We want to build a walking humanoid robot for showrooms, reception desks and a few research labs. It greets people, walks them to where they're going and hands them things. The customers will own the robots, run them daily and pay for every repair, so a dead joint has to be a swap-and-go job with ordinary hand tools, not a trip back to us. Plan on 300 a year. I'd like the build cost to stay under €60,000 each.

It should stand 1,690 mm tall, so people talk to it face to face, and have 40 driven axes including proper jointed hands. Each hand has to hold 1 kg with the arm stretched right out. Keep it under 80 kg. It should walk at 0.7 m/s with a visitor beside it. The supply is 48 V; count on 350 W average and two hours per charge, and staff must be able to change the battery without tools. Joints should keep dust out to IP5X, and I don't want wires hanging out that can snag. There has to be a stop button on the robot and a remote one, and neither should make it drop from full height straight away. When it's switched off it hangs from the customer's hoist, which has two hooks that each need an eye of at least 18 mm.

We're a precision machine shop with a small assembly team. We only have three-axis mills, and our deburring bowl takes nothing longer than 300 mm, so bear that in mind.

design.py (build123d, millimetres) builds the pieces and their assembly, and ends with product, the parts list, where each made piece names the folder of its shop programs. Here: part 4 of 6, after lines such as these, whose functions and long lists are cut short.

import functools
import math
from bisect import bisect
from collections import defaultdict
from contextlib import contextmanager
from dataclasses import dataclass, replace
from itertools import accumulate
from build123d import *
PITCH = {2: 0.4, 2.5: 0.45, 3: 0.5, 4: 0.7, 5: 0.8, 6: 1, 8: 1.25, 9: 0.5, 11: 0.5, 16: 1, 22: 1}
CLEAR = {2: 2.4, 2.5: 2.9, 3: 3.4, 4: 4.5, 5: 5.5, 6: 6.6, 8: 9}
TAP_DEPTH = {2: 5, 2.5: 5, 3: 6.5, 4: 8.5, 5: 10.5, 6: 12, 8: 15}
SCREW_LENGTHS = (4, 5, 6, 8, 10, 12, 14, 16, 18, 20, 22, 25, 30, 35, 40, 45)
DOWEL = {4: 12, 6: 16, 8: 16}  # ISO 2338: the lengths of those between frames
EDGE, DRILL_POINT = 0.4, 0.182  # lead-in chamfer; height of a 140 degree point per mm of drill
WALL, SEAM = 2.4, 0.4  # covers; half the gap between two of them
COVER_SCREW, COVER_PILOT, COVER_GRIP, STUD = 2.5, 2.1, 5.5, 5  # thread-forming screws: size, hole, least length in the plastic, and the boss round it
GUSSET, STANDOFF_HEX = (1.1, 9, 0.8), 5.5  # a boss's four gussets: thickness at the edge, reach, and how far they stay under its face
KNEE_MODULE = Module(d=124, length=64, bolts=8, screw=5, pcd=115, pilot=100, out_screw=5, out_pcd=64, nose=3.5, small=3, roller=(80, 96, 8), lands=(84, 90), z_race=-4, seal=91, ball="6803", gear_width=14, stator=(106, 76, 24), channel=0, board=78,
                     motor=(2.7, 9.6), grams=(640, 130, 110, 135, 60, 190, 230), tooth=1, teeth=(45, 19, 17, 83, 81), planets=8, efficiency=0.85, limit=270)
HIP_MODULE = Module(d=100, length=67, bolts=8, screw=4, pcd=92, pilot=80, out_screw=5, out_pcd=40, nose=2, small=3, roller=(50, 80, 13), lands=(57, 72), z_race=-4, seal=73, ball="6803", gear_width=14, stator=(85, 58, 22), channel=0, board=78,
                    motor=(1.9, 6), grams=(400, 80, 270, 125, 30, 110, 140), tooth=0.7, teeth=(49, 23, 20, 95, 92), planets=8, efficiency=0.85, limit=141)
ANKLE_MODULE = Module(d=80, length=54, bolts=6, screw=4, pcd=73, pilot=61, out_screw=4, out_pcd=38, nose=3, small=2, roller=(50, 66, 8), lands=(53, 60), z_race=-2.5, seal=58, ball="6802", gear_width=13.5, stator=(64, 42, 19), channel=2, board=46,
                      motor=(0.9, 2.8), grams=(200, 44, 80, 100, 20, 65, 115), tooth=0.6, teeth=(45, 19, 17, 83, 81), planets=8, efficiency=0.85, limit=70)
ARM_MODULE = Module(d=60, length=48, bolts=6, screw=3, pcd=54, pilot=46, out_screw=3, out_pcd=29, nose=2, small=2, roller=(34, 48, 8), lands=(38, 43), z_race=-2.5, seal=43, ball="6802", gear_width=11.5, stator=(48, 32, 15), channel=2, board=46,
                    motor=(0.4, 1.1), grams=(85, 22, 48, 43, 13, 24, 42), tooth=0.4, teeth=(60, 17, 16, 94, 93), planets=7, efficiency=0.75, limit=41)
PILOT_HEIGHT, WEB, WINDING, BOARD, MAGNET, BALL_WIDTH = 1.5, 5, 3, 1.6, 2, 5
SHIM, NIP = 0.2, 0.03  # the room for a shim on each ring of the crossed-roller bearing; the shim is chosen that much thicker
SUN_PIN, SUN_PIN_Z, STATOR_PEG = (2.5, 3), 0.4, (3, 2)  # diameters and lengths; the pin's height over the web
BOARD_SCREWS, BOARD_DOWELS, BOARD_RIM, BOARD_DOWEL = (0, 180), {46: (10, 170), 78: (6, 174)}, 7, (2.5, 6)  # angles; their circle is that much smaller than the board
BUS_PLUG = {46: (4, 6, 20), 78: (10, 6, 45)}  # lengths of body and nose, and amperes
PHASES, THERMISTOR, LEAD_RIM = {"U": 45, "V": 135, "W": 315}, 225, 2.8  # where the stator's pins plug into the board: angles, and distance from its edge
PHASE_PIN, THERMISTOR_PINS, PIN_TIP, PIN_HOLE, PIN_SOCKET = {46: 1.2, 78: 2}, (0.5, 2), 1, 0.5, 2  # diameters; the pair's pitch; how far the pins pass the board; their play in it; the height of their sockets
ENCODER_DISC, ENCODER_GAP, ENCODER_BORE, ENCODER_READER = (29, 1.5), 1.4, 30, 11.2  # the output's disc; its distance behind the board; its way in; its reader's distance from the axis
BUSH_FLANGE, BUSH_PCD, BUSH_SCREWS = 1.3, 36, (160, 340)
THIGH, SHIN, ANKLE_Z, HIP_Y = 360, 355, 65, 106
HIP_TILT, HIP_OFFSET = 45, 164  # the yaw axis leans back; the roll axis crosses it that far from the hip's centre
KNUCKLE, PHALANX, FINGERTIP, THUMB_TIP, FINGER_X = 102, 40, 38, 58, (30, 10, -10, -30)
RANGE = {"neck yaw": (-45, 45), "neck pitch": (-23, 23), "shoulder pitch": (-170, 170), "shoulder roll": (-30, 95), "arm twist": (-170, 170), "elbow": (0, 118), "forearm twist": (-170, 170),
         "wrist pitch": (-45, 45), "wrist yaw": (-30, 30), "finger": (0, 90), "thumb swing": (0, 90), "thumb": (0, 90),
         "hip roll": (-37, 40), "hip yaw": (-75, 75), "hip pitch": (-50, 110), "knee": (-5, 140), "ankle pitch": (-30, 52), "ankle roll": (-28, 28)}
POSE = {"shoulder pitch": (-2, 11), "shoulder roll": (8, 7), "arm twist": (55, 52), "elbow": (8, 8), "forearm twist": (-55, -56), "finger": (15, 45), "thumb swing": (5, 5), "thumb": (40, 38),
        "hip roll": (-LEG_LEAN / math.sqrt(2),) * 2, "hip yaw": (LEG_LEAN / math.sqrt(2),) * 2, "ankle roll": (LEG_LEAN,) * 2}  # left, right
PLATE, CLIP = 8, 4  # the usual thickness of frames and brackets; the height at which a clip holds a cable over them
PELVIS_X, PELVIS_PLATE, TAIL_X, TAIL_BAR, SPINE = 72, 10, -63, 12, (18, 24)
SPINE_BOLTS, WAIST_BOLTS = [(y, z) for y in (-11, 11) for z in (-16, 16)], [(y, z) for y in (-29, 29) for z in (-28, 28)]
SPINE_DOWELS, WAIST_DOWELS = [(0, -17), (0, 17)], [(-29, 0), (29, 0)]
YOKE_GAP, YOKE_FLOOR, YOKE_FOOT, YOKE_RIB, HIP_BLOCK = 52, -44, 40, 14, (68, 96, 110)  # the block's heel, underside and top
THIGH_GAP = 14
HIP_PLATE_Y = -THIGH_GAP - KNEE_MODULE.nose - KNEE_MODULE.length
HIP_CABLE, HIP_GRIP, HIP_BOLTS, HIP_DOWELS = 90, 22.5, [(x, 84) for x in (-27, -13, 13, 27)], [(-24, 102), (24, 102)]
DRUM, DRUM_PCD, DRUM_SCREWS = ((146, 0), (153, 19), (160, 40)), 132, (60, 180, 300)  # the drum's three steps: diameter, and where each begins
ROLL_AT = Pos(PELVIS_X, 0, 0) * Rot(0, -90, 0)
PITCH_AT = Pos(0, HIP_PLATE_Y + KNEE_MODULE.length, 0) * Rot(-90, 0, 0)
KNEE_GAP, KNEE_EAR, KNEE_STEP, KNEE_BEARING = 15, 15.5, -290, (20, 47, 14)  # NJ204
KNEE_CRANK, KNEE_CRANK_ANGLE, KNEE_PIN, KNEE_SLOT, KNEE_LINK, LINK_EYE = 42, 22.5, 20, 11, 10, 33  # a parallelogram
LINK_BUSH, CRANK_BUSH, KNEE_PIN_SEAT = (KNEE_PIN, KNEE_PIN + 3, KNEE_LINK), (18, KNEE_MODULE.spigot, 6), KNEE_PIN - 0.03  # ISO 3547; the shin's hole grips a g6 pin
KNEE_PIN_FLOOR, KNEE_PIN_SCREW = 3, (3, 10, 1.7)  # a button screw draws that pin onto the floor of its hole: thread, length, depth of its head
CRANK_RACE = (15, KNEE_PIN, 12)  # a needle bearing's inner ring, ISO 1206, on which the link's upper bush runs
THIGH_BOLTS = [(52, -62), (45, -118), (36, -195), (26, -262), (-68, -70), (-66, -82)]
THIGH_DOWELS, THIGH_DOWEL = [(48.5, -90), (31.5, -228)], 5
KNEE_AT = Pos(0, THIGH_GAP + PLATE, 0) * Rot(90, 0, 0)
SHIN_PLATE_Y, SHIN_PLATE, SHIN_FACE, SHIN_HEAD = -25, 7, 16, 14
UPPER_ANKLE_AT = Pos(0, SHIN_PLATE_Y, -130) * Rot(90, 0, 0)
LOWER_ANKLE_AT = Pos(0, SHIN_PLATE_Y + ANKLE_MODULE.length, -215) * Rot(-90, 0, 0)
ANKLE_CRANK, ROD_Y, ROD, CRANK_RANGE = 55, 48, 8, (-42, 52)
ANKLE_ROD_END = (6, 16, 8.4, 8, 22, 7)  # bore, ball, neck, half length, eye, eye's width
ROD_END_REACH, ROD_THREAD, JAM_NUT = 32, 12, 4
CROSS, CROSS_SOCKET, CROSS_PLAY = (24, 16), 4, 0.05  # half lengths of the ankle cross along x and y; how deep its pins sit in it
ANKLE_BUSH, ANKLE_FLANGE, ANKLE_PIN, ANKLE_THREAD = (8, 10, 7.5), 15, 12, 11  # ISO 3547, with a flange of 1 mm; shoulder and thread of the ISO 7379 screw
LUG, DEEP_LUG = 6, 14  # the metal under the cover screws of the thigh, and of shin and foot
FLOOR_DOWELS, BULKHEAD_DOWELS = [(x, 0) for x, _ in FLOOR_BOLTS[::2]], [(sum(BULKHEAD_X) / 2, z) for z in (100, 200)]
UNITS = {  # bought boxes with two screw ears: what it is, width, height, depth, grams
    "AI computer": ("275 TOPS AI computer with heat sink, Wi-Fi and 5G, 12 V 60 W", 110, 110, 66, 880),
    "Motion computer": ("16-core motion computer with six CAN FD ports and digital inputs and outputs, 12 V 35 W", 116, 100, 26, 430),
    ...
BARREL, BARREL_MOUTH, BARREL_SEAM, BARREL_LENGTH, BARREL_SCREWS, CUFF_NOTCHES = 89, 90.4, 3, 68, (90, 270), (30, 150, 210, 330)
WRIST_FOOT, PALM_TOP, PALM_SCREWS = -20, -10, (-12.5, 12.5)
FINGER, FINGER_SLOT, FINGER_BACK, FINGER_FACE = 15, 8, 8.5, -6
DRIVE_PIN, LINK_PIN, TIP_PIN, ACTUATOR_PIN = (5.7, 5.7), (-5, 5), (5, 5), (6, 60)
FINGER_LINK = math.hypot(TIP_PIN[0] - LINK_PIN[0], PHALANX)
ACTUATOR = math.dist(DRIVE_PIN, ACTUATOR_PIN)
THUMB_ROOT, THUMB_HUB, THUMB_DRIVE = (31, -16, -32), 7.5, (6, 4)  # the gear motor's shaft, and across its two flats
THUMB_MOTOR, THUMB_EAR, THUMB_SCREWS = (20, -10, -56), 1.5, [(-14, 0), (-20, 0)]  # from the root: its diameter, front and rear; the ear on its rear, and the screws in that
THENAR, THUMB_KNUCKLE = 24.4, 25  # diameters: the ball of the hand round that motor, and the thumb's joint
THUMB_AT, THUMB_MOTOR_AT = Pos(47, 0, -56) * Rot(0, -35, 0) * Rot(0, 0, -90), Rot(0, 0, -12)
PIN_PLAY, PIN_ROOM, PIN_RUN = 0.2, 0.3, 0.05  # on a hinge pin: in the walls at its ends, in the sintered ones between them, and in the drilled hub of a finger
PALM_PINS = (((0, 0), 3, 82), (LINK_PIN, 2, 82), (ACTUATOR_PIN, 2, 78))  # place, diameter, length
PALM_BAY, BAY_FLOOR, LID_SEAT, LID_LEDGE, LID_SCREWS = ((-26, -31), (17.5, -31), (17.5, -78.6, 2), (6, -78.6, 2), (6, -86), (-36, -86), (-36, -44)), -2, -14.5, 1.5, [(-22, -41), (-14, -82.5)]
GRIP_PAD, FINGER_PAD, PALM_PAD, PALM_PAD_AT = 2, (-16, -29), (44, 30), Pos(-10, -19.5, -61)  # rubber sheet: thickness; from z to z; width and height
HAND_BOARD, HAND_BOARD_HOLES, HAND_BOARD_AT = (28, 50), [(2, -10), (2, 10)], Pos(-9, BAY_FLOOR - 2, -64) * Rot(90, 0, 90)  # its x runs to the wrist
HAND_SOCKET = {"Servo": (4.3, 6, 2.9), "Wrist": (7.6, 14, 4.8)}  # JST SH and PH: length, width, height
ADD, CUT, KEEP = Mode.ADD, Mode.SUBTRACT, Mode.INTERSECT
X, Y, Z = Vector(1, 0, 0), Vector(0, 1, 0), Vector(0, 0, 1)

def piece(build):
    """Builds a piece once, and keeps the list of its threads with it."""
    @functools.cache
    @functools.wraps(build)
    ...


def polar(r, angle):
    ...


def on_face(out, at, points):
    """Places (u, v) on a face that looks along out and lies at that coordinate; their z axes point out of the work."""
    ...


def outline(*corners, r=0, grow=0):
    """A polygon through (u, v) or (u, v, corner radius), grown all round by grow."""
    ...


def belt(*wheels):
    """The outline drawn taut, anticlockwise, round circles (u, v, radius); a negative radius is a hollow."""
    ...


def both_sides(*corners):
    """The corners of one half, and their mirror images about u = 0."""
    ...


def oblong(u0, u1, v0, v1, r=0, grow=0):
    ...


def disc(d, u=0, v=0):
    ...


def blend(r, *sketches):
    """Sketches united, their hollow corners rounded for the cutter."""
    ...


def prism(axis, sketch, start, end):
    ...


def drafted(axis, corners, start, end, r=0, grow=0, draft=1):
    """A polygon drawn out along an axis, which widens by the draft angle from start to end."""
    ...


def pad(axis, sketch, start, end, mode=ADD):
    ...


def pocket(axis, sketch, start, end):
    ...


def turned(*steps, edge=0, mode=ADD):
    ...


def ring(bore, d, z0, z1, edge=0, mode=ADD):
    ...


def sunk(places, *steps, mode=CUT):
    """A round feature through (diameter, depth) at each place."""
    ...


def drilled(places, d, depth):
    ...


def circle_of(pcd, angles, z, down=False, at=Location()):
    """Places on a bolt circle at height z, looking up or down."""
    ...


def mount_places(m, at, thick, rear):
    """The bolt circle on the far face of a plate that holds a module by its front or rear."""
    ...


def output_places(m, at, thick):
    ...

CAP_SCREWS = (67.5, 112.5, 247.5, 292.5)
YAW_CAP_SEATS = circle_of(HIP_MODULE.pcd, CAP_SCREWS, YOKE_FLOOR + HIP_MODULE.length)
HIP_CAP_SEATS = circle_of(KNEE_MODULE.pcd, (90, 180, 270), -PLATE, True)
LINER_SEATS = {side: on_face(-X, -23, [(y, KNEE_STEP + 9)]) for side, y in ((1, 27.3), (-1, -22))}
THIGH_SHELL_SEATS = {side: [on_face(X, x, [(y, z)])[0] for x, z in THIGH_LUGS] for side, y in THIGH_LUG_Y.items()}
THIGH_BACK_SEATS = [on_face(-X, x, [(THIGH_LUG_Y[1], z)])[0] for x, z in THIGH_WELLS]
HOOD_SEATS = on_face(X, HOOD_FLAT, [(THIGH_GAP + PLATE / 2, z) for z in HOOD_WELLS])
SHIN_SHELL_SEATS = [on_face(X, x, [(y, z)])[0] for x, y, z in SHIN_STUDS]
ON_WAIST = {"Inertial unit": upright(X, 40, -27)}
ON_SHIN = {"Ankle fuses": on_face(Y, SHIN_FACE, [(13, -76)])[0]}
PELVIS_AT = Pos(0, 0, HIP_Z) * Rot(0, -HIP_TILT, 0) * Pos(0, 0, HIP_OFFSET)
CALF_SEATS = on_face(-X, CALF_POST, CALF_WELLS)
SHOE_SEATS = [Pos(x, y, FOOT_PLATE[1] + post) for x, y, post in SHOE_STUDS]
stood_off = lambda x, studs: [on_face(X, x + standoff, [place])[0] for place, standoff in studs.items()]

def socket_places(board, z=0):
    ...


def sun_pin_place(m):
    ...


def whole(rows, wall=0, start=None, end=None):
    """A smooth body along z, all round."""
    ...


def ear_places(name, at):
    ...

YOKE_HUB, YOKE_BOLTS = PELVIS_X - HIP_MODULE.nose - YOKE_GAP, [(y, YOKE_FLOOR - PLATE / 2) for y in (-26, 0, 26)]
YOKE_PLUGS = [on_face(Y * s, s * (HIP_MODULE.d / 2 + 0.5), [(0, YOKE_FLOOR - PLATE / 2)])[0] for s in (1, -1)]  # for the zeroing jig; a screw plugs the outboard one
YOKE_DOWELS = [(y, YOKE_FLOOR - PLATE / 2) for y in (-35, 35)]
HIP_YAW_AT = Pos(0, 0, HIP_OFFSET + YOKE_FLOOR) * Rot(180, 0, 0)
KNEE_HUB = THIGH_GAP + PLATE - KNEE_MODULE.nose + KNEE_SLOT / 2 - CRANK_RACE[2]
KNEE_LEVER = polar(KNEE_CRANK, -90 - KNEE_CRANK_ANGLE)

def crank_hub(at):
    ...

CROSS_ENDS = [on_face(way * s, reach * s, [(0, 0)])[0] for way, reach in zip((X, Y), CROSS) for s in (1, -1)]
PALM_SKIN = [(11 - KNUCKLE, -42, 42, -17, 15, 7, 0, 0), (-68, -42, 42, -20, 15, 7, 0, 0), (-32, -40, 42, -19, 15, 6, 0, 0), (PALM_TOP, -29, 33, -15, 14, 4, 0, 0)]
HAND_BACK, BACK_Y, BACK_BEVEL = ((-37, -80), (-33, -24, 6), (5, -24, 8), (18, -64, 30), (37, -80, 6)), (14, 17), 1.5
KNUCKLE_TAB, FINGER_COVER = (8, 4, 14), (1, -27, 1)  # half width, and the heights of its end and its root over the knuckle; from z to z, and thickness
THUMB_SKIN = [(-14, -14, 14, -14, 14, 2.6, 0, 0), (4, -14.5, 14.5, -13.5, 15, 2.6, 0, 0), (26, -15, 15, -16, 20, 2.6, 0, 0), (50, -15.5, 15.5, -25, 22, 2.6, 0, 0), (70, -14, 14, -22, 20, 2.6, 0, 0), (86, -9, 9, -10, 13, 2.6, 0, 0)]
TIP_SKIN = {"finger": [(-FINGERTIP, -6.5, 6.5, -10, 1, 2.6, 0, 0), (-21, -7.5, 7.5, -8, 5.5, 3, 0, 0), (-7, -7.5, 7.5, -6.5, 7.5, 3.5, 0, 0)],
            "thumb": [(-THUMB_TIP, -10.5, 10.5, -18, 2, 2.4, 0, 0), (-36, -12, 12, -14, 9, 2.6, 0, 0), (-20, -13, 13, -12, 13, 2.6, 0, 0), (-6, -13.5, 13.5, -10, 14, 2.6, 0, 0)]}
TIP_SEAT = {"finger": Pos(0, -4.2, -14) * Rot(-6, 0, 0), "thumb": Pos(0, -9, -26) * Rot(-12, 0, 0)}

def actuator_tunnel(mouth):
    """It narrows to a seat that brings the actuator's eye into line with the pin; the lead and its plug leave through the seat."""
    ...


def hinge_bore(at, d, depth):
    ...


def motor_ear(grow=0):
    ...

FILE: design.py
@piece
def make_palm():
    """Four tunnels hold the finger actuators, and the ball of the hand the thumb's gear motor; the lugs between the fingers carry their pins. All leads but the gear motor's come through a gallery into the bay of the hand's board."""
    (x, y, z), (motor, front, rear) = THUMB_ROOT, THUMB_MOTOR
    lugs = [(max(c - 10 + FINGER / 2 + 0.3, -41), min(c + 10 - FINGER / 2 - 0.3, 41)) for c in range(-40, 41, 20)]
    posts = on_face(-Y, LID_SEAT, LID_SCREWS) + [HAND_BOARD_AT * Pos(*hole) for hole in HAND_BOARD_HOLES]
    ball = outline((0, PALM_TOP - 1), (5, PALM_TOP - 1, 4), (THENAR / 2, z, 40), (THENAR / 2, rear - 2, 2), (0, rear - 2))
    with BuildPart() as p:
        add(whole(PALM_SKIN))
        add(Pos(x, y, 0) * Solid.revolve(Plane.YZ * ball, 360, Axis.Z))
        add([prism(X, belt((0, -KNUCKLE, 5), (4, 14 - KNUCKLE, 3), (-6, 14 - KNUCKLE, 3), (LINK_PIN[0], LINK_PIN[1] - KNUCKLE, 3.5)), *lug) for lug in lugs])
        pocket(Y, oblong(-50, 50, -KNUCKLE, HAND_BACK[1][1] + 2), BACK_Y[0], 20)
        add([Pos(c, 0, -KNUCKLE) * actuator_tunnel(8) for c in FINGER_X], mode=CUT)
        pocket(Z, outline((x - THUMB_HUB - 0.6, y + THUMB_HUB + 0.6, THUMB_HUB), (x - THUMB_HUB - 0.6, y), (x - 13, y - 1), (x - 13, -35), (50, -35), (50, y + THUMB_HUB + 0.6)), z - 8.3, z + 11.3)
        pocket(Z, disc(motor + 0.3, x, y), -KNUCKLE - 8, z + front)
        pocket(Z, oblong(x, 50, -35, y + 4), -KNUCKLE - 8, rear - 2)
        pocket(Z, Pos(x, y) * THUMB_MOTOR_AT * motor_ear(0.3), -KNUCKLE - 8, z + rear + THUMB_EAR)
        drilled([Pos(x, y, z) * THUMB_MOTOR_AT * at for at in on_face(-Z, rear + THUMB_EAR, THUMB_SCREWS)], COVER_PILOT, 6.8)
        hinge_bore(on_face(Z, PALM_TOP, [(x, y)]), 3, PALM_TOP - z)
        drilled(on_face(Z, z, [(x, y)]), THUMB_DRIVE[0] + 1, 12)
        pocket(X, oblong(-12, 9, -37.5, -31.2, 2), -32, 20)
        pocket(X, oblong(-5, 9, -37.2, -31.5, 2), 18, 35)
        pocket(X, oblong(-12.5, -7.5, -33, z + 11, 2), 14, x - 2)  # the thumb actuator's lead and its plug
        drilled(on_face(Z, PALM_TOP, [(8.5, -9)]), 6, 22)
        pocket(Y, outline(*PALM_BAY, r=4), -25, BAY_FLOOR)
        pocket(Y, outline(*PALM_BAY, r=4, grow=LID_LEDGE), -25, LID_SEAT)
        pocket(Y, outline((15, -68), (x, -68), (x, 8 - KNUCKLE), (x - 8.5, 8 - KNUCKLE), (x - 8.5, -76), (15, -76)), y + 6, y + 10.5)  # the gear motor's lead
        for at in posts:
            sunk([at], (6.4, 0), (6.4, BAY_FLOOR - at.position.Y), mode=ADD)
        drilled(posts, COVER_PILOT, 8.5)
        for (u, v), d, _ in PALM_PINS:
            hinge_bore(on_face(X, 45, [(u, v - KNUCKLE)]), d, 90)
            drilled(on_face(X, FINGER_X[0], [(u, v - KNUCKLE)]), d + PIN_ROOM, 2 * FINGER_X[0])
        drilled(on_face(Z, PALM_TOP, [(u, 0) for u in PALM_SCREWS]), 2.3, 10)
    return p.part


def palm_pad_plan(grow=0):
    return oblong(-PALM_PAD[0] / 2, PALM_PAD[0] / 2, -PALM_PAD[1] / 2, PALM_PAD[1] / 2, 8, grow)


@piece
def make_palm_pad():
    """What the fingers press a load against"""
    with BuildPart() as p:
        pad(Y, palm_pad_plan(), -GRIP_PAD / 2, GRIP_PAD / 2)
    return p.part


@piece
def make_palm_lid():
    """Closes the bay on the inside of the hand"""
    with BuildPart() as p:
        add(whole(PALM_SKIN))
        pad(Y, outline(*PALM_BAY, r=4, grow=LID_LEDGE - 0.3), -25, LID_SEAT, KEEP)
        add(PALM_PAD_AT * prism(Y, palm_pad_plan(0.3), GRIP_PAD / 2, -GRIP_PAD), mode=CUT)
        sunk(on_face(Y, LID_SEAT, LID_SCREWS), (CLEAR[COVER_SCREW], 0), (CLEAR[COVER_SCREW], BOARD), (5.4, BOARD), (5.4, 10))
    return p.part


@piece
def make_hand_board():
    """Shares out 12 V and the RS-485 pair to the hand's six servos"""
    with BuildPart() as p:
        pad(Z, oblong(-HAND_BOARD[0] / 2, HAND_BOARD[0] / 2, -HAND_BOARD[1] / 2, HAND_BOARD[1] / 2), 0, BOARD)
        drilled(on_face(Z, BOARD, HAND_BOARD_HOLES), CLEAR[COVER_SCREW], BOARD)
    return p.part


def hand_plug_nose(kind, mode):
    """Keyed by two round corners."""
    length, wide, high = HAND_SOCKET[kind]
    pad(X, outline(*both_sides((wide / 2 - 0.7, 0.4), (wide / 2 - 0.7, high - 0.4, 1))), -0.7 * length, 0, mode)


@piece
def make_hand_socket(kind):
    length, wide, high = HAND_SOCKET[kind]
    with BuildPart() as p:
        pad(Z, oblong(-length, 0, -wide / 2, wide / 2), 0, high)
        hand_plug_nose(kind, CUT)
    return p.part


@piece
def make_hand_plug(kind):
    _, wide, high = HAND_SOCKET[kind]
    with BuildPart() as p:
        pad(X, oblong(0.5 - wide / 2, wide / 2 - 0.5, 0.2, high), 0, 2)
        hand_plug_nose(kind, ADD)
    return p.part


@piece
def make_hand_back():
    """A bevelled panel that slopes off toward the wrist, and ends in a round tab over each knuckle."""
    (wide, end, root), (under, top), wrist = KNUCKLE_TAB, BACK_Y, HAND_BACK[1][1]
    tabs = [(x + u, v - KNUCKLE, r) for x in FINGER_X for u, v, r in ((wide - 1, end, 5), (1 - wide, end, 5), (-wide - 0.5, root, 1), (-wide - 3.5, root, 1))][:-2]
    with BuildPart() as p:
        pad(Y, outline(*HAND_BACK, *tabs), under, top - BACK_BEVEL)
        add(drafted(Y, (*HAND_BACK, *tabs), top - BACK_BEVEL, top, draft=-45))
        pocket(X, outline((top - BACK_BEVEL + 0.3, wrist), (top, wrist - 10), (top + 1, wrist)), -50, 50)
    return p.part


def knuckle_root(*further):
    """The side of a finger's first segment: hub, drive lobe and a waist that clears the link's pin."""
    return outline((-3.3, 3.3, 3.3), (-3.3, -8, 4), (FINGER_FACE, -14, 6), *further, (FINGER_BACK, 8.5, 2.8), (2.6, 8.5, 2.6))


@piece
def make_phalanx():
    with BuildPart() as p:
        pad(X, knuckle_root((FINGER_FACE, -PHALANX - 5.5, 5.4), (5.5, -PHALANX - 5.5, 5), (FINGER_BACK, 12 - PHALANX, 20)), -FINGER / 2, FINGER / 2)
        for z0, z1, floor in ((-60, 20, 4.5), (-60, -26, 10), (-4, 20, 10)):
            pocket(Y, oblong(-FINGER_SLOT / 2, FINGER_SLOT / 2, z0, z1, 3.5), -10, floor)
        drilled(on_face(X, FINGER / 2, [(0, 0)]), 3 + PIN_RUN, FINGER)
        for d, pin in ((2, DRIVE_PIN), (3, (0, -PHALANX))):
            hinge_bore(on_face(X, FINGER / 2, [pin]), d, FINGER)
    return p.part


@piece
def make_finger_cover(top, bottom, thick):
    """The soft black back of a finger's first segment, between its bright sides, or the pad on its face."""
    with BuildPart() as p:
        pad(Y, oblong(0.3 - FINGER / 2, FINGER / 2 - 0.3, bottom, top, 2), -thick / 2, thick / 2)
    return p.part


def tip_body(kind):
    return whole(TIP_SKIN[kind], start=(7 if kind == "finger" else 10, "dome"))


def tip_pad_zone(kind):
    """Where a tip is rubber: all that lies in front of a flat seat."""
    return TIP_SEAT[kind] * prism(X, outline((0, 0), (-15, -1), (-15, -45), (0, -45)), -20, 20)


@piece
def make_tip_pad(kind):
    """Its seat is y = 0"""
    with BuildPart() as p:
        add(TIP_SEAT[kind].inverse() * tip_body(kind))
        add(TIP_SEAT[kind].inverse() * tip_pad_zone(kind), mode=KEEP)
    return p.part


@piece
def make_fingertip():
    with BuildPart() as p:
        add(tip_body("finger"))
        add(tip_pad_zone("finger"), mode=CUT)
        pad(X, belt((0, 0, 4.5), (-2, -8, 2), (4, -8, 2.5), (*TIP_PIN, 2.6)), 0.3 - FINGER_SLOT / 2, FINGER_SLOT / 2 - 0.3)
        pocket(X, oblong(-10, 10, 0, 12), -1.05, 1.05)
        for d, pin in ((3 + PIN_ROOM, (0, 0)), (2 + PIN_PLAY, TIP_PIN)):
            drilled(on_face(X, 5, [pin]), d, 10)
    return p.part


@piece
def make_finger_link():
    with BuildPart() as p:
        pad(X, blend(2, disc(4.4), oblong(-1.3, 1.3, -FINGER_LINK, 0), disc(4.4, 0, -FINGER_LINK)), -0.75, 0.75)
        drilled(on_face(X, 0.75, [(0, 0), (0, -FINGER_LINK)]), 2.2, 1.5)
    return p.part


@piece
def make_finger_actuator_case():
    with BuildPart() as p:
        pad(X, belt((0, 0, 3), (-4.5, -6, 0), (-4.5, -42, 0), (4.5, -42, 0), (4.5, -6, 0)), -5, 5)
        turned((0, -24), (6.2, -24), (6.2, -39.6), (3.6, -39.6), (3.6, -42), (0, -42), mode=CUT)
        drilled(on_face(X, 5, [(0, 0)]), 2.06, 10)
    return p.part


@piece
def make_finger_actuator_rod():
    with BuildPart() as p:
        turned((0, 1.5), (3.5, 1.5), (3.5, ACTUATOR - 28), (6, ACTUATOR - 28), (6, ACTUATOR - 24.1), (0, ACTUATOR - 24.1))
        pad(X, disc(4.6), 0.2 - FINGER_SLOT / 2, FINGER_SLOT / 2 - 0.2)
        drilled(on_face(X, 5, [(0, 0)]), 2.06, 10)
    return p.part


def two_flats():
    d, across = THUMB_DRIVE
    return disc(d).cut(oblong(across / 2, d, -d, d), oblong(-d, -across / 2, -d, d)).faces()[0]


@piece
def make_thumb():
    """Swings on its gear motor's shaft, holds the actuator that bends its tip, and ends in a round knuckle."""
    r = THUMB_KNUCKLE / 2 + 0.5
    with BuildPart() as p:
        add(THUMB_AT * whole(THUMB_SKIN, start=(13, "dome")))
        pocket(Z, oblong(-40, THENAR / 2 + 0.8, -20, 20), -80, 40)
        pad(Z, belt((0, 0, THUMB_HUB), (17, -THUMB_HUB, 0), (17, THUMB_HUB, 0)), -8, 8)
        pad(Z, disc(7), 8, 11)
        add(THUMB_AT * prism(X, belt((0, 0, r), (-30, 0, r), (-30, -30, r), (30, -22, r)), -FINGER / 2 - 0.3, FINGER / 2 + 0.3), mode=CUT)
        add(THUMB_AT * actuator_tunnel(0), mode=CUT)
        for d, pin in ((3, (0, 0)), (2, ACTUATOR_PIN)):
            hinge_bore([THUMB_AT * on_face(X, 18, [pin])[0]], d, 36)
        pocket(Z, two_flats(), -8, -0.5)
        drilled([Pos(0, 0, 11)], 3 + PIN_ROOM, 7)
        pocket(Z, oblong(7, 15, -3, 3, 1), 1, 10.5)  # the actuator's lead and its plug
    return p.part


@piece
def make_thumb_tip():
    """It curves on from the knuckle toward the fingers."""
    with BuildPart() as p:
        add(tip_body("thumb"))
        add(tip_pad_zone("thumb"), mode=CUT)
        for s in (-1, 1):
            pocket(X, belt((0, 0, THUMB_KNUCKLE / 2 + 1), (-20, 0, THUMB_KNUCKLE / 2 + 2)), s * FINGER / 2, s * FINGER)
        pad(X, disc(THUMB_KNUCKLE), -FINGER / 2, FINGER / 2)
        pocket(X, oblong(-15, 10, -4, 15), -FINGER_SLOT / 2, FINGER_SLOT / 2)
        for d, pin in ((3 + PIN_ROOM, (0, 0)), (2 + PIN_PLAY, DRIVE_PIN)):
            drilled(on_face(X, FINGER / 2, [pin]), d, FINGER)
    return p.part


@piece
def make_thumb_motor_case():
    d, front, rear = THUMB_MOTOR
    with BuildPart() as p:
        ring(0, d, rear, front)
        pad(Z, motor_ear(), rear, rear + THUMB_EAR)
        drilled(on_face(-Z, rear, THUMB_SCREWS), CLEAR[COVER_SCREW], THUMB_EAR)
        drilled([Pos(0, 0, front)], THUMB_DRIVE[0] + 0.06, 6)
    return p.part


@piece
def make_thumb_motor_shaft():
    with BuildPart() as p:
        pad(Z, disc(THUMB_DRIVE[0]), -16, -8.5)
        pad(Z, two_flats(), -8.5, -1)
    return p.part


# ---------------------------------------------------------------- placing copies, in the order of assembly
PIECES, PLACES, BODIES = {}, defaultdict(list), defaultdict(list)
JOINS, JOINTS, LOOPS, COUPLES, DRIVES, STOPS, CABLES, TOOLS = [], [], [], [], [], [], [], []
GROUPS, STEPS, FRAMES, MODULES = [], [[]], {}, {}
TURNED_OVER = {**dict.fromkeys(("Hip block", "Phalanx", "Fingertip", "Fingertip pad", "Thumb tip", "Thumb pad"), Rot(0, 0, 180)), "Shoulder bracket": Rot(180, 0, 0)}  # so they serve on the right too
SILVER, BLACK, GLOSS, DARK, BRIGHT = "#c3c5c8 paint", "#1c1d20 paint", "#08080a plastic", "#1c1d20 anodised aluminium", "aluminium"
AL6061, AL7075, STEEL, STAINLESS, NYLON, PC_ABS = "aluminium 6061-T6", "aluminium 7075-T6", "alloy steel 42CrMo4", "stainless steel 303", "PA12", "PC-ABS"


def made(name, material, finish):
    PIECES[name] = {"folder": name.lower().replace(" ", "_"), "material": material, "finish": finish}
    return name


def bought(name, what, grams=None, finish=None, material=None):
    PIECES[name] = {key: value for key, value in dict(bought=what, grams=grams, finish=finish, material=material).items() if value}
    return name


def listed(vector):
    """Not rounded: the pins of a linkage must stay parallel."""
    return [v + 0.0 for v in vector]


@dataclass(frozen=True)
class Frame:
    """A place on a body. Limbs are laid out for the left; side = -1 mirrors them to the right."""
    body: str
    at: Location
    side: int = 1

    def __mul__(self, shift):
        return Frame(self.body, self.at * shift, self.side)

    def on(self, body):
        return Frame(body, self.at, self.side)

    def point(self, *xyz):
        p = (self.at * Pos(*(xyz or (0, 0, 0)))).position
        return Vector(p.X, self.side * p.Y, p.Z)

    def way(self, direction):
        return listed((self.point(*direction) - self.point()).normalized())

    def axis(self, direction):
        return [self.side * v for v in self.way(direction)]

    def handed(self, name):
        return f"{name} {'L' if self.side > 0 else 'R'}"

    def copy(self, name):
        PLACES[name].append(Plane(self.point(), self.point(*X) - self.point(), self.point(*Z) - self.point()).location * (TURNED_OVER.get(name, Location()) if self.side < 0 else Location()))
        BODIES[self.body].append(f"{name}-{len(PLACES[name])}")
        return BODIES[self.body][-1]

    def step(self, copies, way, travel=150):
        """way: the direction that they come from, or a list of moves from their place outward."""
        move = {"path": [listed(self.point(*m) - self.point()) for m in way]} if isinstance(way, list) else {"from": self.way(way), "travel": travel}
        STEPS[-1].append({"put": copies, **(move if STEPS[-1] else {})})

    def put(self, name, way=Z, travel=150, **joins):
        copy = self.copy(name)
        self.step([copy], way, travel)
        JOINS.extend([copy, other, how] for how, other in joins.items())
        return copy

    def fasten(self, name, places, travel, aside=None):
        """aside: the side from which they are brought over their holes."""
        copies, out = [(self * at).copy(name) for at in places], Axis(places[0]).direction
        self.step(copies, out if aside is None else [out * travel, aside * 200], travel)
        return copies

    def screws(self, places, m, thick, flush=True, depth=None, aside=None, travel=None):
        """Cap screws of class 12.9, set with thread-locker, through thick of material and as long as the tapped hole behind it allows."""
        usable = depth - 0.5 if depth else TAP_DEPTH[m] - 1.5 * PITCH[m]
        length = max(n for n in SCREW_LENGTHS if n <= round(thick - m * flush + usable, 2))
        return self.fasten(bought(f"Screw M{m}x{length}", f"ISO4762 M{m}x{length}", finish="blackened steel"), [at * Pos(0, 0, -m * flush) for at in places], travel or length + m + 1, aside)

    def button_screws(self, places, m, length):
        self.fasten(bought(f"Button screw M{m}x{length}", f"ISO7380 M{m}x{length}", finish="blackened steel"), places, length + 5)

    def dowel(self, d, length, way=Z, **joins):
        return self.put(bought(f"Dowel {d}x{length}", f"ISO2338 {d}x{length}"), way, length + 10, **joins)

    def dowels(self, places, d, into):
        """Pressed half way into a face, to locate the piece that is bolted on it."""
        for at in places:
            (self * at * Pos(0, 0, -DOWEL[d] / 2)).dowel(d, DOWEL[d], press=into)

    def bush(self, name, sizes, into, flange=""):
        self.put(bought(name, "wrapped plain bush {}x{}x{}{}, PTFE lined".format(*sizes, flange), finish="bronze", material="phosphor bronze"), Z, sizes[2] + 5, press=into)

    def pivot(self, d, length, into):
        """Pressed in with retaining compound."""
        self.put(bought(f"Hard pin {d}x{length}", f"hardened and ground pin {d} m6 x {length}, 60 HRC", finish="steel", material="bearing steel 100Cr6"), Z, length + 20, press=into)

    def clip(self, d, out, at, point, onto):
        """A self-adhesive clip, which takes the pull off the plug of a cable that runs along z."""
        place = on_face(out, at, [point])[0].position
        (self * Plane(place, Z, out).location).put(bought(f"Cable clip {d}", f"self-adhesive nylon cable clip for {d} mm", finish="black plastic", material="PA6"), Z, 10, glue=onto)

    def bearing(self, size, inner_body, way, travel=70):
        """Both rings of a ball bearing; the outer one sits on this body."""
        rings = [self.on(inner_body).copy(bought(f"Bearing {size} inner", f"BEARING {size}")), self.copy(bought(f"Bearing {size} outer", f"BEARING {size}"))]
        self.step(rings, way, travel)
        return rings

    def hinge(self, name, body, axis, limits=None, angle=0):
        """A joint here."""
        JOINTS.append({"name": name, "type": "hinge", "on": self.body, "moves": body, "at": listed(self.point()), "axis": self.axis(axis), **({"range": [round(v - angle, 2) for v in limits]} if limits else {})})
        FRAMES[body] = Frame(body, self.at * Location((0, 0, 0), tuple(axis), angle), self.side)
        return FRAMES[body]


@contextmanager
def group(name):
    """What is put inside is built aside, to go in later as "@name"."""
    STEPS.append([])
    yield
    GROUPS.append({"group": name, "steps": STEPS.pop()})


def bus_connector(half, m):
    """A lead goes through the cable tubes with its bare crimp contacts, which then latch into the plug; a small screwdriver frees them again."""
    amps = BUS_PLUG[m.board][2]
    return bought(f"Bus {half} {m.board}", f"keyed power and CAN connector, 2+2 poles, {amps} A, {2.5 * amps:.0f} A for a second, with latching crimp contacts that a small screwdriver frees", amps / 10, "black plastic")

def build_module(m, name, case, out):
    """Builds the module that turns the joint of that name. Gives its stator and rotor. It opens the way it was shut: bush, encoder disc, then rear cover or front cap."""
    MODULES[name] = m, case, out
    rotor, idler = (case.hinge(f"{name} {part}", f"{name} {part}", Z) for part in ("rotor", "carrier"))
    unmirrored = lambda angles: [case.side * angle for angle in angles]
    motor = f"frameless motor {m.stator[0]}x{m.stator[2]} 48 V with terminal pins, {m.motor[0]} N m rated, {m.motor[1]} N m peak"
    reducer = f"compound planetary reducer set {m.gear} mm {m.ratio:.1f}:1, case-hardened, made to order: module {m.tooth}, " + "sun {}, planets {} and {}, rings {} and {} teeth".format(*m.teeth)
    roller = "crossed-roller bearing {}x{}x{}".format(*m.roller) + ", made to order" * (m is ARM_MODULE)
    fixed, fast, planets, slow = [bought(f"{part} {m.d}", reducer, grams, "steel", "steel") for part, grams in zip(("Ring gear", "Sun gear", "Planet carrier", "Output ring"), m.grams[3:])]
    shims = [bought(f"{part} shim {m.d}", f"shim ring {bore}x{d}, chosen from 0.16 to 0.40 in steps of 0.02", finish="steel", material="steel") for part, bore, d in (("Inner", m.roller[0], m.collar), ("Outer", m.lands[1], m.gear))]
    with group(f"{name} shaft"):
        shaft = rotor.put(made(f"Rotor shaft {m.d}", AL7075, BRIGHT))
        magnets = rotor.put(bought(f"Rotor {m.d}", motor, m.grams[1], "steel", "steel"), Z, 50, glue=shaft)
        back = (case * Pos(0, 0, m.z_web - 1 - BALL_WIDTH)).bearing(m.ball, rotor.body, Z)
        (rotor * sun_pin_place(m) * Pos(0, 0, -0.6 * SUN_PIN[1])).pivot(*SUN_PIN, shaft)
        (rotor * Pos(0, 0, m.z_magnets)).put(bought(f"Rotor encoder ring {m.shaft}", f"encoder magnet ring {m.shaft}x{m.shaft + 5}x2", 2, "dark grey plastic"), -Z, 30, glue=shaft)
    with group(f"{name} output"):
        flange = out.put(made(f"Output flange {m.d}", AL7075, DARK))
        front = (out * Pos(0, 0, m.z_flange)).bearing(m.ball, rotor.body, -Z)
        out.put(made(f"Cable tube {m.d}", AL6061, BRIGHT), -Z, 30, press=flange)
        (out * Pos(0, 0, m.z_race - SHIM - NIP)).put(shims[0], -Z, 70)
        rings = [(frame * Pos(0, 0, m.z_roller)).copy(bought(f"Crossed roller {m.d} {part}", roller, round(m.grams[2] * share), "steel", "steel")) for frame, part, share in ((out, "inner", 0.3), (case, "outer", 0.7))]
        case.step(rings, -Z, 70)
        cup = out.put(slow, -Z, 70)
        out.screws(circle_of(m.out_pcd, m.between, m.nose), m.tie, m.nose - m.z_flange, depth=m.z_flange - m.z_cup + 0.5)
        pins = out.fasten(bought(f"Spring pin {m.pin}x8", f"coiled spring pin {m.pin}x8, heavy duty, ISO 8748", finish="blackened steel", material="spring steel"), circle_of(m.out_pcd, m.pinned, m.z_flange + 4, True), 70)
        JOINS.extend([pin, piece, "press"] for pin in pins for piece in (flange, cup))
        (out * Pos(m.out_pcd / 2, 0, m.nose - 4)).dowel(m.pin, 8, press=flange)
    with group(f"{name} cap"):
        cap = case.put(made(f"Front cap {m.d}", AL7075, DARK))
        (case * Pos(0, 0, -1)).put(bought(f"Lip seal {m.d}", f"rotary lip seal {m.collar}x{m.seal}x2 NBR, made to order", 2, "black rubber", "rubber NBR"), Z, 20, press=cap)
    behind = case * Pos(0, 0, m.z_cover)
    with group(f"{name} driver"):
        board = behind.put(made(f"Driver board {m.board}", "FR4", "green plastic"))
        for at in socket_places(m.board):
            (behind * at).put(bus_connector("socket", m), -Z, 20, solder=board)
        phase = bought(f"Phase socket {m.board}", f"surface-mount pass-through spring contact for a {PHASE_PIN[m.board]} mm pin, {BUS_PLUG[m.board][2]} A peak", 0.2, "tin", "phosphor bronze")
        pair = bought("Signal socket", f"surface-mount pass-through spring contact, 2 poles for {THERMISTOR_PINS[0]} mm pins, 1 A", 0.1, "black plastic")
        for kind, angle in zip((phase, phase, phase, pair), unmirrored((*PHASES.values(), THERMISTOR))):
            (behind * Rot(0, 0, angle) * Pos(m.board / 2 - LEAD_RIM, 0, BOARD)).put(kind, Z, 10, solder=board)
    with group(f"{name} cover"):
        rear = case.put(made(f"Rear cover {m.d}", AL6061, DARK))
        for at in circle_of(m.board - BOARD_RIM, unmirrored(BOARD_DOWELS[m.board]), BOARD + EDGE - BOARD_DOWEL[1]):
            (behind * at).dowel(*BOARD_DOWEL, press=rear)
        behind.put(made(f"Thermal pad {m.board}", "silicone", "grey rubber"), Z, 20)
        behind.step([f"@{name} driver"], Z, 20)
        case.screws(circle_of(m.board - BOARD_RIM, BOARD_SCREWS, m.z_cover + BOARD), 2, BOARD, flush=False)
    with group(name):
        housing = case.put(made(f"Housing {m.d}", AL6061, DARK))
        case.step([f"@{name} shaft"], -Z, 70)  # the housing is warmed to 60 C, so that the bearing drops in
        stator = case.put(bought(f"Stator {m.d}", motor, m.grams[0], "copper", "steel"), -Z, 50, glue=housing)
        case.put(fixed, Z, 40, glue=housing)
        sun = rotor.put(fast, Z, 40, glue=shaft)
        carrier = idler.put(planets, Z, 40)
        case.step([f"@{name} output"], Z, 80)
        (case * Pos(0, 0, m.z_race - SHIM - NIP)).put(shims[1], Z, 20)
        case.step([f"@{name} cap"], Z, 20)
        case.screws(circle_of(m.pcd, m.between, 0), m.small, m.cap)
        case.step([f"@{name} cover"], -Z, 20)
        case.screws(circle_of(m.pcd, m.between, -m.length, True), m.small, m.cover)
        encoder = bought(f"Output encoder ring {m.tube}", f"nonius encoder disc {ENCODER_DISC[0]}x{ENCODER_DISC[1]}, 32 and 31 pole pairs, on a steel hub M{m.journal}x{PITCH[m.journal]}", 6, "dark grey plastic", "steel")
        (out * Pos(0, 0, m.z_cover)).put(encoder, -Z, 30)
        (case * Pos(0, 0, m.z_back)).put(made(f"Cable bush {m.way}", "PA6", "black plastic"), -Z, 20)
        case.screws(circle_of(BUSH_PCD, unmirrored(BUSH_SCREWS), m.z_back - BUSH_FLANGE, True), 2, BUSH_FLANGE, flush=False)
    JOINS.extend([[back[0], shaft, "press"], [back[1], housing, "press"], [front[0], shaft, "press"], [front[1], flange, "press"], [rings[0], flange, "press"], [rings[1], housing, "press"]])
    sense = round(Vector(next(j["axis"] for j in JOINTS if j["name"] == name)).dot(Vector(case.axis(Z))))
    COUPLES.extend({"follows": frame.body, "drive": name, "ratio": round(sense * ratio, 3), "between": [gear, cup], "unit": True} for frame, gear, ratio in ((rotor, sun, m.ratio), (idler, carrier, m.second_stage)))
    return [stator, magnets]


def plug_in(name):
    m, case, _ = MODULES[name]
    for at in socket_places(m.board, m.z_cover):
        (case * at).put(bus_connector("plug", m), [(BUS_PLUG[m.board][1] + 0.5, 0, 0), (0, 0, -20)] if m.board > 60 else -Z, 20)


def bolt_front_cap(name):
    """On a module that is held by its rear, button screws in the front bolt circle take the output bearing's load."""
    m, case, _ = MODULES[name]
    length = max(n for n in SCREW_LENGTHS if n <= m.cap + TAP_DEPTH[m.screw] - 1.5 * PITCH[m.screw])
    angles = CUFF_NOTCHES if name.startswith("forearm twist") else m.angles
    case.button_screws(circle_of(m.pcd, angles, 0), m.screw, length)


def fit_module(m, name, link, at, thick, rear=False, flush=True):
    """Sets a built module into its pilot bore, bolts it there and plugs it in."""
    (link * at).step([f"@{name}"], Z if rear else -Z, 100)
    link.screws(mount_places(m, at, thick, rear), m.screw, thick + (m.cover if rear else m.cap), flush)
    if rear:
        bolt_front_cap(name)
    plug_in(name)


def drive(name, by, m, speed, lever=1, **more):
    rated, peak = (math.floor(min(torque * m.ratio * m.efficiency, m.limit) * lever) for torque in m.motor)
    DRIVES.append({"joint": name, "by": by, "rated": rated, "peak": peak, "speed": speed, **more})


def axis(frame, name, body, direction):
    return frame.hinge(frame.handed(name), frame.handed(body), direction, RANGE[name], POSE.get(name, (0, 0))[frame.side < 0])


def rotary(m, name, fixed, moved, at, speed, **more):
    """Builds the module between two frames on one axis, and lists it as that axis's drive."""
    drive(fixed.handed(name), build_module(m, fixed.handed(name), fixed * at, moved * at), m, speed, **more)
    return fixed.handed(name)


def bolt_to_output(m, link, at, thick, flush=True, aside=None):
    link.screws(output_places(m, at, thick), m.out_screw, thick, flush, aside=aside)


def tapping_screws(frame, d, length, studs, through):
    """Thread-forming screws, from behind through that much frame."""
    frame.fasten(bought(f"Cover screw {length}", f"TAPPING {d}x{length}", finish="blackened steel"), [at * Pos(0, 0, -through) * Rot(180, 0, 0) for at in studs], length + 4)


def cover_screws(frame, studs, through):
    tapping_screws(frame, COVER_SCREW, min(n for n in SCREW_LENGTHS if n >= through + COVER_GRIP), studs, through)


def cover_on_standoffs(frame, name, finish, x, studs, material=PC_ABS):
    """A cover that stands far from the frame's face at x gets its stand-offs on the bench."""
    with group(frame.handed(name)):
        copy = frame.put(made(name, material, finish))
        for at, length in zip(stood_off(x, studs), studs.values()):
            standoff = bought(f"Stand-off {length}", f"hexagon stand-off {STANDOFF_HEX}x{length}, M3 inside, thread-forming stud {COVER_SCREW}", finish="nickel", material="brass C360")
            frame.fasten(standoff, [at * Rot(180, 0, 0)], 100)
    frame.step([frame.handed(f"@{name}")], X, 160)
    return copy


def standoff_screws(frame, x, studs, through):
    frame.screws(on_face(-X, x - through, studs), 3, through, flush=False)


def cover(frame, name, finish, way, wells=(), material=PC_ABS, depth=6.5, travel=160):
    copy = frame.put(made(name, material, finish), way, travel)
    if wells:
        frame.screws([at * Pos(0, 0, WALL) for at in wells], 3, WALL, flush=False, depth=depth)
    return copy


def fit_units(frame, units, depth=None):
    for name, at in units.items():
        (frame * at).put(bought(name, UNITS[name][0], UNITS[name][4], "dark grey plastic"), Z, 20)
        frame.screws(ear_places(name, at * Pos(0, 0, 3)), 3, 3, flush=False, depth=depth)


def meet(a, ra, b, rb, hand):
    """Where two links in a plane meet, from their fixed pins and their lengths."""
    d = math.dist(a, b)
    u, v = polar(ra, bearing_of(a, b) + hand * math.degrees(math.acos((ra * ra + d * d - rb * rb) / (2 * ra * d))))
    return a[0] + u, a[1] + v


def bearing_of(a, b):
    return math.degrees(math.atan2(b[1] - a[1], b[0] - a[0]))


def loop(frame, other, direction=None):
    LOOPS.append({"between": [frame.body, other.body], "at": listed(frame.point()), **({"axis": frame.axis(direction)} if direction else {"type": "ball", "axis": frame.axis(Y)})})


def ball_joint(frame, body):
    JOINTS.append({"name": body, "type": "ball", "on": frame.body, "moves": body, "at": listed(frame.point()), "axis": frame.axis(Y), "range": {"tilt": [-12, 12], "lean": [-12, 12], "turn": [-60, 60]}})
    return frame.on(body)


def stroke(case, body, limits, parts):
    JOINTS.append({"name": body, "type": "slide", "on": case.body, "moves": body, "at": listed(case.point()), "axis": case.way(-Z), "range": [round(v, 2) for v in limits]})
    STOPS.extend({"joint": body, "at": round(v, 2), "between": parts} for v in limits)


# ---------------------------------------------------------------- legs
def ankle_bushes(holder, ends, frame):
    """They go in from inside the fork, and their flanges guide the cross."""
    for at in ends:
        (holder * at * Pos(0, 0, ANKLE_BUSH[2] + CROSS_PLAY) * Rot(180, 0, 0)).bush("Ankle bush", ANKLE_BUSH, frame, f" with a flange {ANKLE_FLANGE}x1")


def build_foot(foot, cross):
    with group(foot.body):
        frame = foot.put(made("Foot frame", AL7075, DARK))
        ankle_bushes(foot, CROSS_ENDS[:2], frame)
        cross.put(made("Ankle cross", STEEL, "blackened steel"), Z, 40)
        for at in CROSS_ENDS[:2]:
            cross.fasten(SHOULDER_SCREW, [at * Pos(0, 0, ANKLE_PIN - CROSS_SOCKET)], 60)
        cover(foot, "Shoe", BLACK, Z)
        (foot * Pos(-ANKLE_CRANK, 0, 0) * Rot(-90, 0, 0)).put(made("Heel shaft", STEEL, "blackened steel"), Z, 70, press=frame)
        cover_screws(foot, SHOE_SEATS, DEEP_LUG)
        (foot * Pos(0, 0, -ANKLE_Z)).put(made("Sole", "rubber NR", "black rubber"), -Z, 20, glue=frame)


def build_shin(shin):
    ankle = shin * Pos(0, 0, -SHIN)
    cross = axis(ankle, "ankle pitch", "ankle cross", Y)
    foot = axis(cross, "ankle roll", "foot", X)
    build_foot(foot, cross)
    cranks, motors = [], []
    for level, at, y in (("upper", UPPER_ANKLE_AT, -ROD_Y), ("lower", LOWER_ANKLE_AT, ROD_Y)):
        name, z = shin.handed(f"{level} ankle crank"), at.position.Z
        heel = (shin.at.inverse() * foot.at * Pos(-ANKLE_CRANK, y, 0)).position
        u, v = meet((0, z), ANKLE_CRANK, (heel.X, heel.Z), math.sqrt((SHIN + z) ** 2 - (heel.Y - y) ** 2), -1)
        crank = (shin * Pos(0, 0, z)).hinge(name, name, Y, CRANK_RANGE, math.degrees(math.atan2(v - z, -u))) * Pos(0, 0, -z)
        motors.append(build_module(ANKLE_MODULE, name, shin * at, crank * at))
        line = Vector(u, y, v) - heel
        rod = ball_joint(shin.on(name) * Plane((u, y, v), Y.cross(line), line).location, shin.handed(f"{level} ankle rod"))
        balls = [crank * Pos(-ANKLE_CRANK, y, z), foot * Pos(-ANKLE_CRANK, y, 0)]
        loop(balls[1].on(rod.body), foot)
        with group(rod.body):
            rod.put(made(f"{level.title()} ankle rod", STAINLESS, "steel"))
            for end, ball in zip((rod, rod * Pos(0, 0, -SHIN - z) * Rot(0, 180, 0)), balls):
                (end * Pos(0, 0, -ROD_END_REACH - JAM_NUT)).put(bought("Jam nut", "ISO4035 M8"), Z, 30)
                end.step([end.copy(ROD_END), ball.copy(ROD_END_BALL)], Z, 30)
        cranks.append((level, name, at, crank, rod, balls, math.copysign(1, y)))
    # Both motors drive both axes, and the cranks' range is shared: with the toes right up 13 degrees of roll are left, right down none
    for motor, name, other, lever in zip(motors, ("ankle pitch", "ankle roll"), ("ankle roll", "ankle pitch"), (2, 2 * ROD_Y / ANKLE_CRANK)):
        drive(shin.handed(name), motor, ANKLE_MODULE, 450, lever, **{"with": shin.handed(other)})
    link = (shin * Pos(KNEE_LEVER[0], 0, KNEE_LEVER[1])).hinge(shin.handed("knee link"), shin.handed("knee link"), -Y, RANGE["knee"])
    with group(link.body):
        bar = (link * Pos(0, 0, THIGH)).put(made("Knee link", STEEL, "blackened steel"))
        for z in (0, THIGH):
            (link * Pos(0, -KNEE_LINK / 2, z) * Rot(-90, 0, 0)).bush("Link bush", LINK_BUSH, bar)
    with group(shin.body):
        frame = shin.put(made(shin.handed("Shin frame"), AL7075, DARK))
        (shin * Rot(-90, 0, 0)).put(made("Knee shaft", STEEL, "blackened steel"), Z, 60, press=frame)
        ankle_bushes(ankle, CROSS_ENDS[2:], frame)
        shin.step([f"@{link.body}"], -X, 60)
        pin = bought("Link pin", f"hardened and ground shaft {KNEE_PIN} g6 x {2 * SHIN_HEAD - KNEE_PIN_FLOOR}, 60 HRC, one end tapped", finish="steel", material="bearing steel 100Cr6")
        (link.on(shin.body) * Pos(0, KNEE_PIN_FLOOR - SHIN_HEAD, 0) * Rot(-90, 0, 0)).put(pin, Z, 50, press=frame)
        shin.button_screws(on_face(-Y, KNEE_PIN_SCREW[2] - SHIN_HEAD, [KNEE_LEVER]), *KNEE_PIN_SCREW[:2])
        for level, name, at, crank, *_ in cranks:
            fit_module(ANKLE_MODULE, name, shin, at, SHIN_PLATE, rear=level == "lower")
            (crank * at).put(made(f"{level.title()} ankle crank", STEEL, "nickel"), Z, 30)
            bolt_to_output(ANKLE_MODULE, crank, at, crank_hub(at))
        fit_units(shin, ON_SHIN)
        shin.clip(4, Y, LOWER_ANKLE_AT.position.Y, (0, -95), f"Rear cover 80-{len(PLACES['Rear cover 80']) - 1}")
        shin.step([f"@{foot.body}"], -Z, 60)
        for at in CROSS_ENDS[2:]:
            cross.fasten(SHOULDER_SCREW, [at * Pos(0, 0, ANKLE_PIN - CROSS_SOCKET)], 30)
    return link, cranks


def close_shin(shin, cranks):
    """The calf cover hides the shell's screws, and the rods run outside it."""
    cover(shin, shin.handed("Shin shell"), SILVER, X)
    cover_screws(shin, SHIN_SHELL_SEATS, DEEP_LUG)
    cover(shin, shin.handed("Calf cover"), BLACK, -X, CALF_SEATS)
    for *_, rod, balls, out in cranks:
        shin.step([f"@{rod.body}"], Y * out, 40)
        for ball in balls:
            ball.screws(on_face(Y * out, out * ANKLE_ROD_END[3], [(0, 0)]), 6, 2 * ANKLE_ROD_END[3], flush=False, depth=7 if ball is balls[0] else None)


def build_leg(pelvis):
    root = pelvis * Pos(0, HIP_Y, 0)
    yoke = axis(root, "hip roll", "hip yoke", X)
    centre = yoke * Pos(0, 0, -HIP_OFFSET)
    hip = axis(centre, "hip yaw", "hip", Z)
    level = hip * Rot(0, HIP_TILT, 0)
    thigh = axis(level, "hip pitch", "thigh", -Y)
    knee = thigh * Pos(0, 0, -THIGH)
    shin = axis(knee, "knee", "shin", Y)
    crank = thigh.hinge(thigh.handed("knee crank"), thigh.handed("knee crank"), Y, RANGE["knee"]) * Rot(0, KNEE_CRANK_ANGLE - 90, 0)
    link, cranks = build_shin(shin)
    loop(link * Pos(0, 0, THIGH), crank, Y)

    fit_module(HIP_MODULE, rotary(HIP_MODULE, "hip roll", root, yoke, ROLL_AT, 480), root, ROLL_AT, PELVIS_PLATE)
    yoke.dowels(on_face(-X, -YOKE_GAP, YOKE_DOWELS), 4, yoke.put(made("Hip yoke", AL7075, DARK), -X, 60))
    bolt_to_output(HIP_MODULE, yoke, ROLL_AT, YOKE_HUB)
    yoke.button_screws(YOKE_PLUGS[:1], 4, 6)
    yoke.put(made("Yoke ear", AL7075, DARK), -X, 30)
    yoke.screws(on_face(-X, TAIL_X + 2, YOKE_BOLTS), 4, -YOKE_GAP - TAIL_X - 2)
    fit_module(HIP_MODULE, rotary(HIP_MODULE, "hip yaw", centre, hip * Rot(0, 0, -90), HIP_YAW_AT, 480), centre, HIP_YAW_AT, PLATE)
    for name, cap, z in (("Roll cap", root * ROLL_AT * Rot(0, 0, -45) * Pos(0, 0, -HIP_MODULE.length) * Rot(180, 0, 0), 0), ("Yaw cap", yoke, YAW_CAP_SEATS[0].position.Z)):
        cap.put(made(name, PC_ABS, BLACK), Z, 120 if z else 40)
        cap.screws(circle_of(HIP_MODULE.pcd, CAP_SCREWS, z + WALL), 4, WALL + HIP_MODULE.cover, flush=False, travel=60 if z else None)
    plate, pitch = hip * Plane((0, HIP_PLATE_Y, 0), Z, Y).location, rotary(KNEE_MODULE, "hip pitch", level, thigh, PITCH_AT, 400)
    with group(hip.body):
        plate.put(made("Hip plate", AL7075, DARK))
        fit_module(KNEE_MODULE, pitch, level, PITCH_AT, PLATE, rear=True)
        cover(plate, "Hip cap", GLOSS, -Z, travel=30)
        plate.button_screws([at * Pos(0, 0, WALL) for at in HIP_CAP_SEATS], 3, 10)
    with group(hip.handed("hip block")):
        hip.dowels(on_face(-Y, HIP_PLATE_Y, HIP_DOWELS), 8, hip.put(made("Hip block", AL7075, DARK)))
    hip.step([hip.handed("@hip block")], -Z, 60)
    bolt_to_output(HIP_MODULE, hip, HIP_YAW_AT, YOKE_HUB)
    hip.step([f"@{hip.body}"], [(0, -PLATE - 1, 0), (0, 0, -150)])
    hip.screws(on_face(Y, HIP_PLATE_Y + HIP_GRIP, HIP_BOLTS), 6, HIP_GRIP, flush=False, depth=PLATE)
    plate.put(made("Hip drum", PC_ABS, GLOSS), Z, 130)
    plate.screws(circle_of(DRUM_PCD, DRUM_SCREWS, WALL), 3, WALL, flush=False, depth=6.5)

    def knee_bearing(half_frame, side):
        at = knee * Pos(0, side * KNEE_GAP, 0) * Rot(-90 * side, 0, 0)
        rings = [at.on(shin.body).copy(KNEE_INNER), at.copy(KNEE_OUTER)]
        at.step(rings, -Z, 20)
        JOINS.append([rings[1], half_frame, "press"])

    with group(thigh.handed("inner thigh")):
        inner = thigh.put(made(thigh.handed("Thigh inner"), AL7075, DARK))
        knee_bearing(inner, -1)
        (thigh * PITCH_AT * Pos(0, 0, KNEE_MODULE.nose + 2.2)).bush("Crank bush", CRANK_BUSH, inner)
        for at in on_face(Y, THIGH_GAP - 9, THIGH_DOWELS):
            (thigh * at).dowel(THIGH_DOWEL, 16, press=inner)
    thigh.step([thigh.handed("@inner thigh")], Y, 80)
    bolt_to_output(KNEE_MODULE, thigh, PITCH_AT, PLATE)
    thigh.step([f"@{shin.body}"], Y, 80)
    # The link is built for 10 kN, which is 50 MPa on its bushes: the peak torque holds from 18 to 117 degrees, and the controller lets it fall to 125 N m at both ends
    drive(thigh.handed("knee"), build_module(KNEE_MODULE, crank.body, thigh * KNEE_AT * Rot(0, 0, 180), crank * KNEE_AT), KNEE_MODULE, 400)
    with group(crank.handed("crank")):
        arm = (crank * KNEE_AT).put(made("Knee crank", STEEL, "blackened steel"))
        race = bought("Crank race", "hardened and ground inner ring IR {}x{}x{}".format(*CRANK_RACE), finish="steel", material="bearing steel 100Cr6")
        (crank * KNEE_AT * Pos(-KNEE_CRANK, 0, KNEE_MODULE.nose + KNEE_HUB)).put(race, Z, 30, press=arm)
    with group(thigh.body):
        outer = thigh.put(made(thigh.handed("Thigh outer"), AL7075, DARK))
        knee_bearing(outer, 1)
        thigh.clip(6, Y, KNEE_GAP + KNEE_EAR, (0, KNEE_STEP), outer)
        fit_module(KNEE_MODULE, crank.body, thigh, KNEE_AT, PLATE)
        (crank * KNEE_AT).step([crank.handed("@crank")], Z, 30)
        bolt_to_output(KNEE_MODULE, crank, KNEE_AT, KNEE_HUB)
    thigh.step([f"@{thigh.body}"], Y, 80)
    thigh.screws(on_face(Y, THIGH_GAP + PLATE, THIGH_BOLTS), 5, PLATE)
    close_shin(shin, cranks)
    cover(thigh, thigh.handed("Thigh hood"), BLACK, X, HOOD_SEATS)
    front = cover(thigh, thigh.handed("Thigh shell"), SILVER, X)
    cover_screws(thigh, THIGH_SHELL_SEATS[1] + THIGH_SHELL_SEATS[-1], LUG)
    thigh.step([thigh.copy(made(thigh.handed(name), PC_ABS, BLACK)) for name in ("Knee liner", "Thigh back")], [(-9, 0, 0), (-150, 0, -125)])  # the liner is offered up inside the back
    thigh.screws([at * Pos(0, 0, WALL) for at in LINER_SEATS[1] + LINER_SEATS[-1] + THIGH_BACK_SEATS], 3, WALL, flush=False, depth=6.5)
    thigh.put(made(thigh.handed("Thigh pad"), "TPU", "black rubber"), Y, 30, glue=front)
    return yoke


def build_pelvis():
    pelvis = Frame("trunk", PELVIS_AT)
    plate = pelvis.put(made("Pelvis plate", AL7075, DARK))
    pelvis.dowels(on_face(X, PELVIS_X, WAIST_DOWELS), 6, plate)
    with group("spine"):
        spine = pelvis.put(made("Pelvis spine", AL7075, DARK))
        pelvis.dowels(on_face(X, PELVIS_X - PELVIS_PLATE, SPINE_DOWELS) + on_face(-X, TAIL_X, SPINE_DOWELS), 8, spine)
    pelvis.step(["@spine"], -X, 20)
    pelvis.screws(on_face(X, PELVIS_X, SPINE_BOLTS), 6, PELVIS_PLATE)
    TORSO.dowels(on_face(Z, 0, FLOOR_DOWELS), 6, TORSO.put(made("Waist block", AL7075, DARK), Vector(pelvis.way(X)), 40))
    pelvis.screws(on_face(-X, PELVIS_X - PELVIS_PLATE, WAIST_BOLTS), 6, PELVIS_PLATE)
    fit_units(TORSO, ON_WAIST)
    for side in (1, -1):
        yoke = build_leg(Frame("trunk", PELVIS_AT, side))
        rings = (yoke * Pos(TAIL_X + 2, 0, 0) * Rot(0, 90, 0)).bearing("6804", "trunk", -Z, 20)
        JOINS.append([rings[1], f"Yoke ear-{len(PLACES['Yoke ear'])}", "press"])
    with group("tail"):
        bar = pelvis.put(made("Tail bar", AL7075, DARK))
        for y in (-HIP_Y, HIP_Y):
            (pelvis * Pos(TAIL_X, y, 0) * Rot(0, 90, 0)).put(made("Tail pin", STEEL, "blackened steel"), Z, 30, press=bar)
    pelvis.step(["@tail"], -X, 30)
    pelvis.screws(on_face(-X, TAIL_X - TAIL_BAR, SPINE_BOLTS), 6, TAIL_BAR)


# ---------------------------------------------------------------- arms and hands
def cross_pin(frame, point, d, length, into):
    pin = bought(f"Knurled pin {d}x{length}", f"hardened stainless hinge pin {d} x {length}, one end knurled, one pointed", finish="steel", material="stainless steel 420")
    (frame * Pos(-length / 2, *point) * Rot(0, 90, 0)).put(pin, -Z, length + 10, press=into)


def swung(point, angle):
    return polar(math.hypot(*point), bearing_of((0, 0), point) - angle)


def build_digit(root, name, kind):
    """A finger or the thumb's tip with its actuator, as a group. Gives the group's name."""
    angle, name = POSE[kind][root.side < 0], root.handed(name)
    first = root.hinge(name, name, -X, RANGE[kind], angle)
    pin = swung(DRIVE_PIN, angle)
    case = (root * Pos(0, *ACTUATOR_PIN)).hinge(f"{name} actuator", f"{name} actuator", X, (-1, 2.5), bearing_of(ACTUATOR_PIN, pin) + 90)
    out = math.dist(ACTUATOR_PIN, pin) - ACTUATOR
    rod = case.on(f"{name} rod") * Pos(0, 0, -ACTUATOR - out)
    with group(name):
        if kind == "finger":
            joint = swung((0, -PHALANX), angle)
            end = meet(joint, math.hypot(*TIP_PIN), LINK_PIN, FINGER_LINK, -1)
            tip = (first * Pos(0, 0, -PHALANX)).hinge(f"{name} tip", f"{name} tip", -X, RANGE[kind], bearing_of((0, 0), TIP_PIN) - bearing_of(joint, end) - angle)
            straight = -90 - bearing_of(LINK_PIN, (TIP_PIN[0], TIP_PIN[1] - PHALANX))
            link = (root * Pos(0, *LINK_PIN)).hinge(f"{name} link", f"{name} link", -X, (straight - 1, straight + 91), -90 - bearing_of(LINK_PIN, end))
            loop(link * Pos(0, 0, -FINGER_LINK), tip, X)
            fingertip = tip.put(made("Fingertip", NYLON, "black plastic"))
            (tip * TIP_SEAT[kind]).put(made("Fingertip pad", "TPU", "black rubber"), -Y, 20, glue=fingertip)
            link.put(made("Finger link", "stainless steel 304", "steel"), Z, 20)
            cross_pin(tip, TIP_PIN, 2, 6, fingertip)
            segment = first.put(made("Phalanx", AL6061, "anodised aluminium"), Y, 30)
            cross_pin(first, (0, -PHALANX), 3, 14, segment)
            (first * Pos(0, FINGER_BACK + FINGER_COVER[2] / 2, 0)).put(made("Finger cover", "rubber EPDM", "black rubber"), Y, 20, glue=segment)
            (first * Pos(0, FINGER_FACE - GRIP_PAD / 2, 0)).put(made("Finger pad", "rubber EPDM", "black rubber"), -Y, 20, glue=segment)
        else:
            segment = first.put(made("Thumb tip", NYLON, "black plastic"))
            (first * TIP_SEAT[kind]).put(made("Thumb pad", "TPU", "black rubber"), -Y, 20, glue=segment)
        parts = [case.copy(FINGER_CASE), rod.copy(FINGER_ROD)]
        case.step(parts, Z, 30)
        cross_pin(first, DRIVE_PIN, 2, 14, segment)
    stroke(case, rod.body, (-0.1 - out, 11.6 - out), parts)
    loop(rod, first, X)
    DRIVES.append({"joint": name, "by": parts, "rated": 0.4, "peak": 0.8, "speed": 90})  # at both ends of the range; 40% more half way
    return f"@{name}"


def hand_connector(half, kind):
    what, grams = {"Servo": ("JST SH, 4 poles, 1 A", 0.2), "Wrist": ("JST PH, 6 poles, 2 A each", 0.6)}[kind]
    return bought(f"{kind} {half}", f"keyed connector {what}", grams, "white plastic")
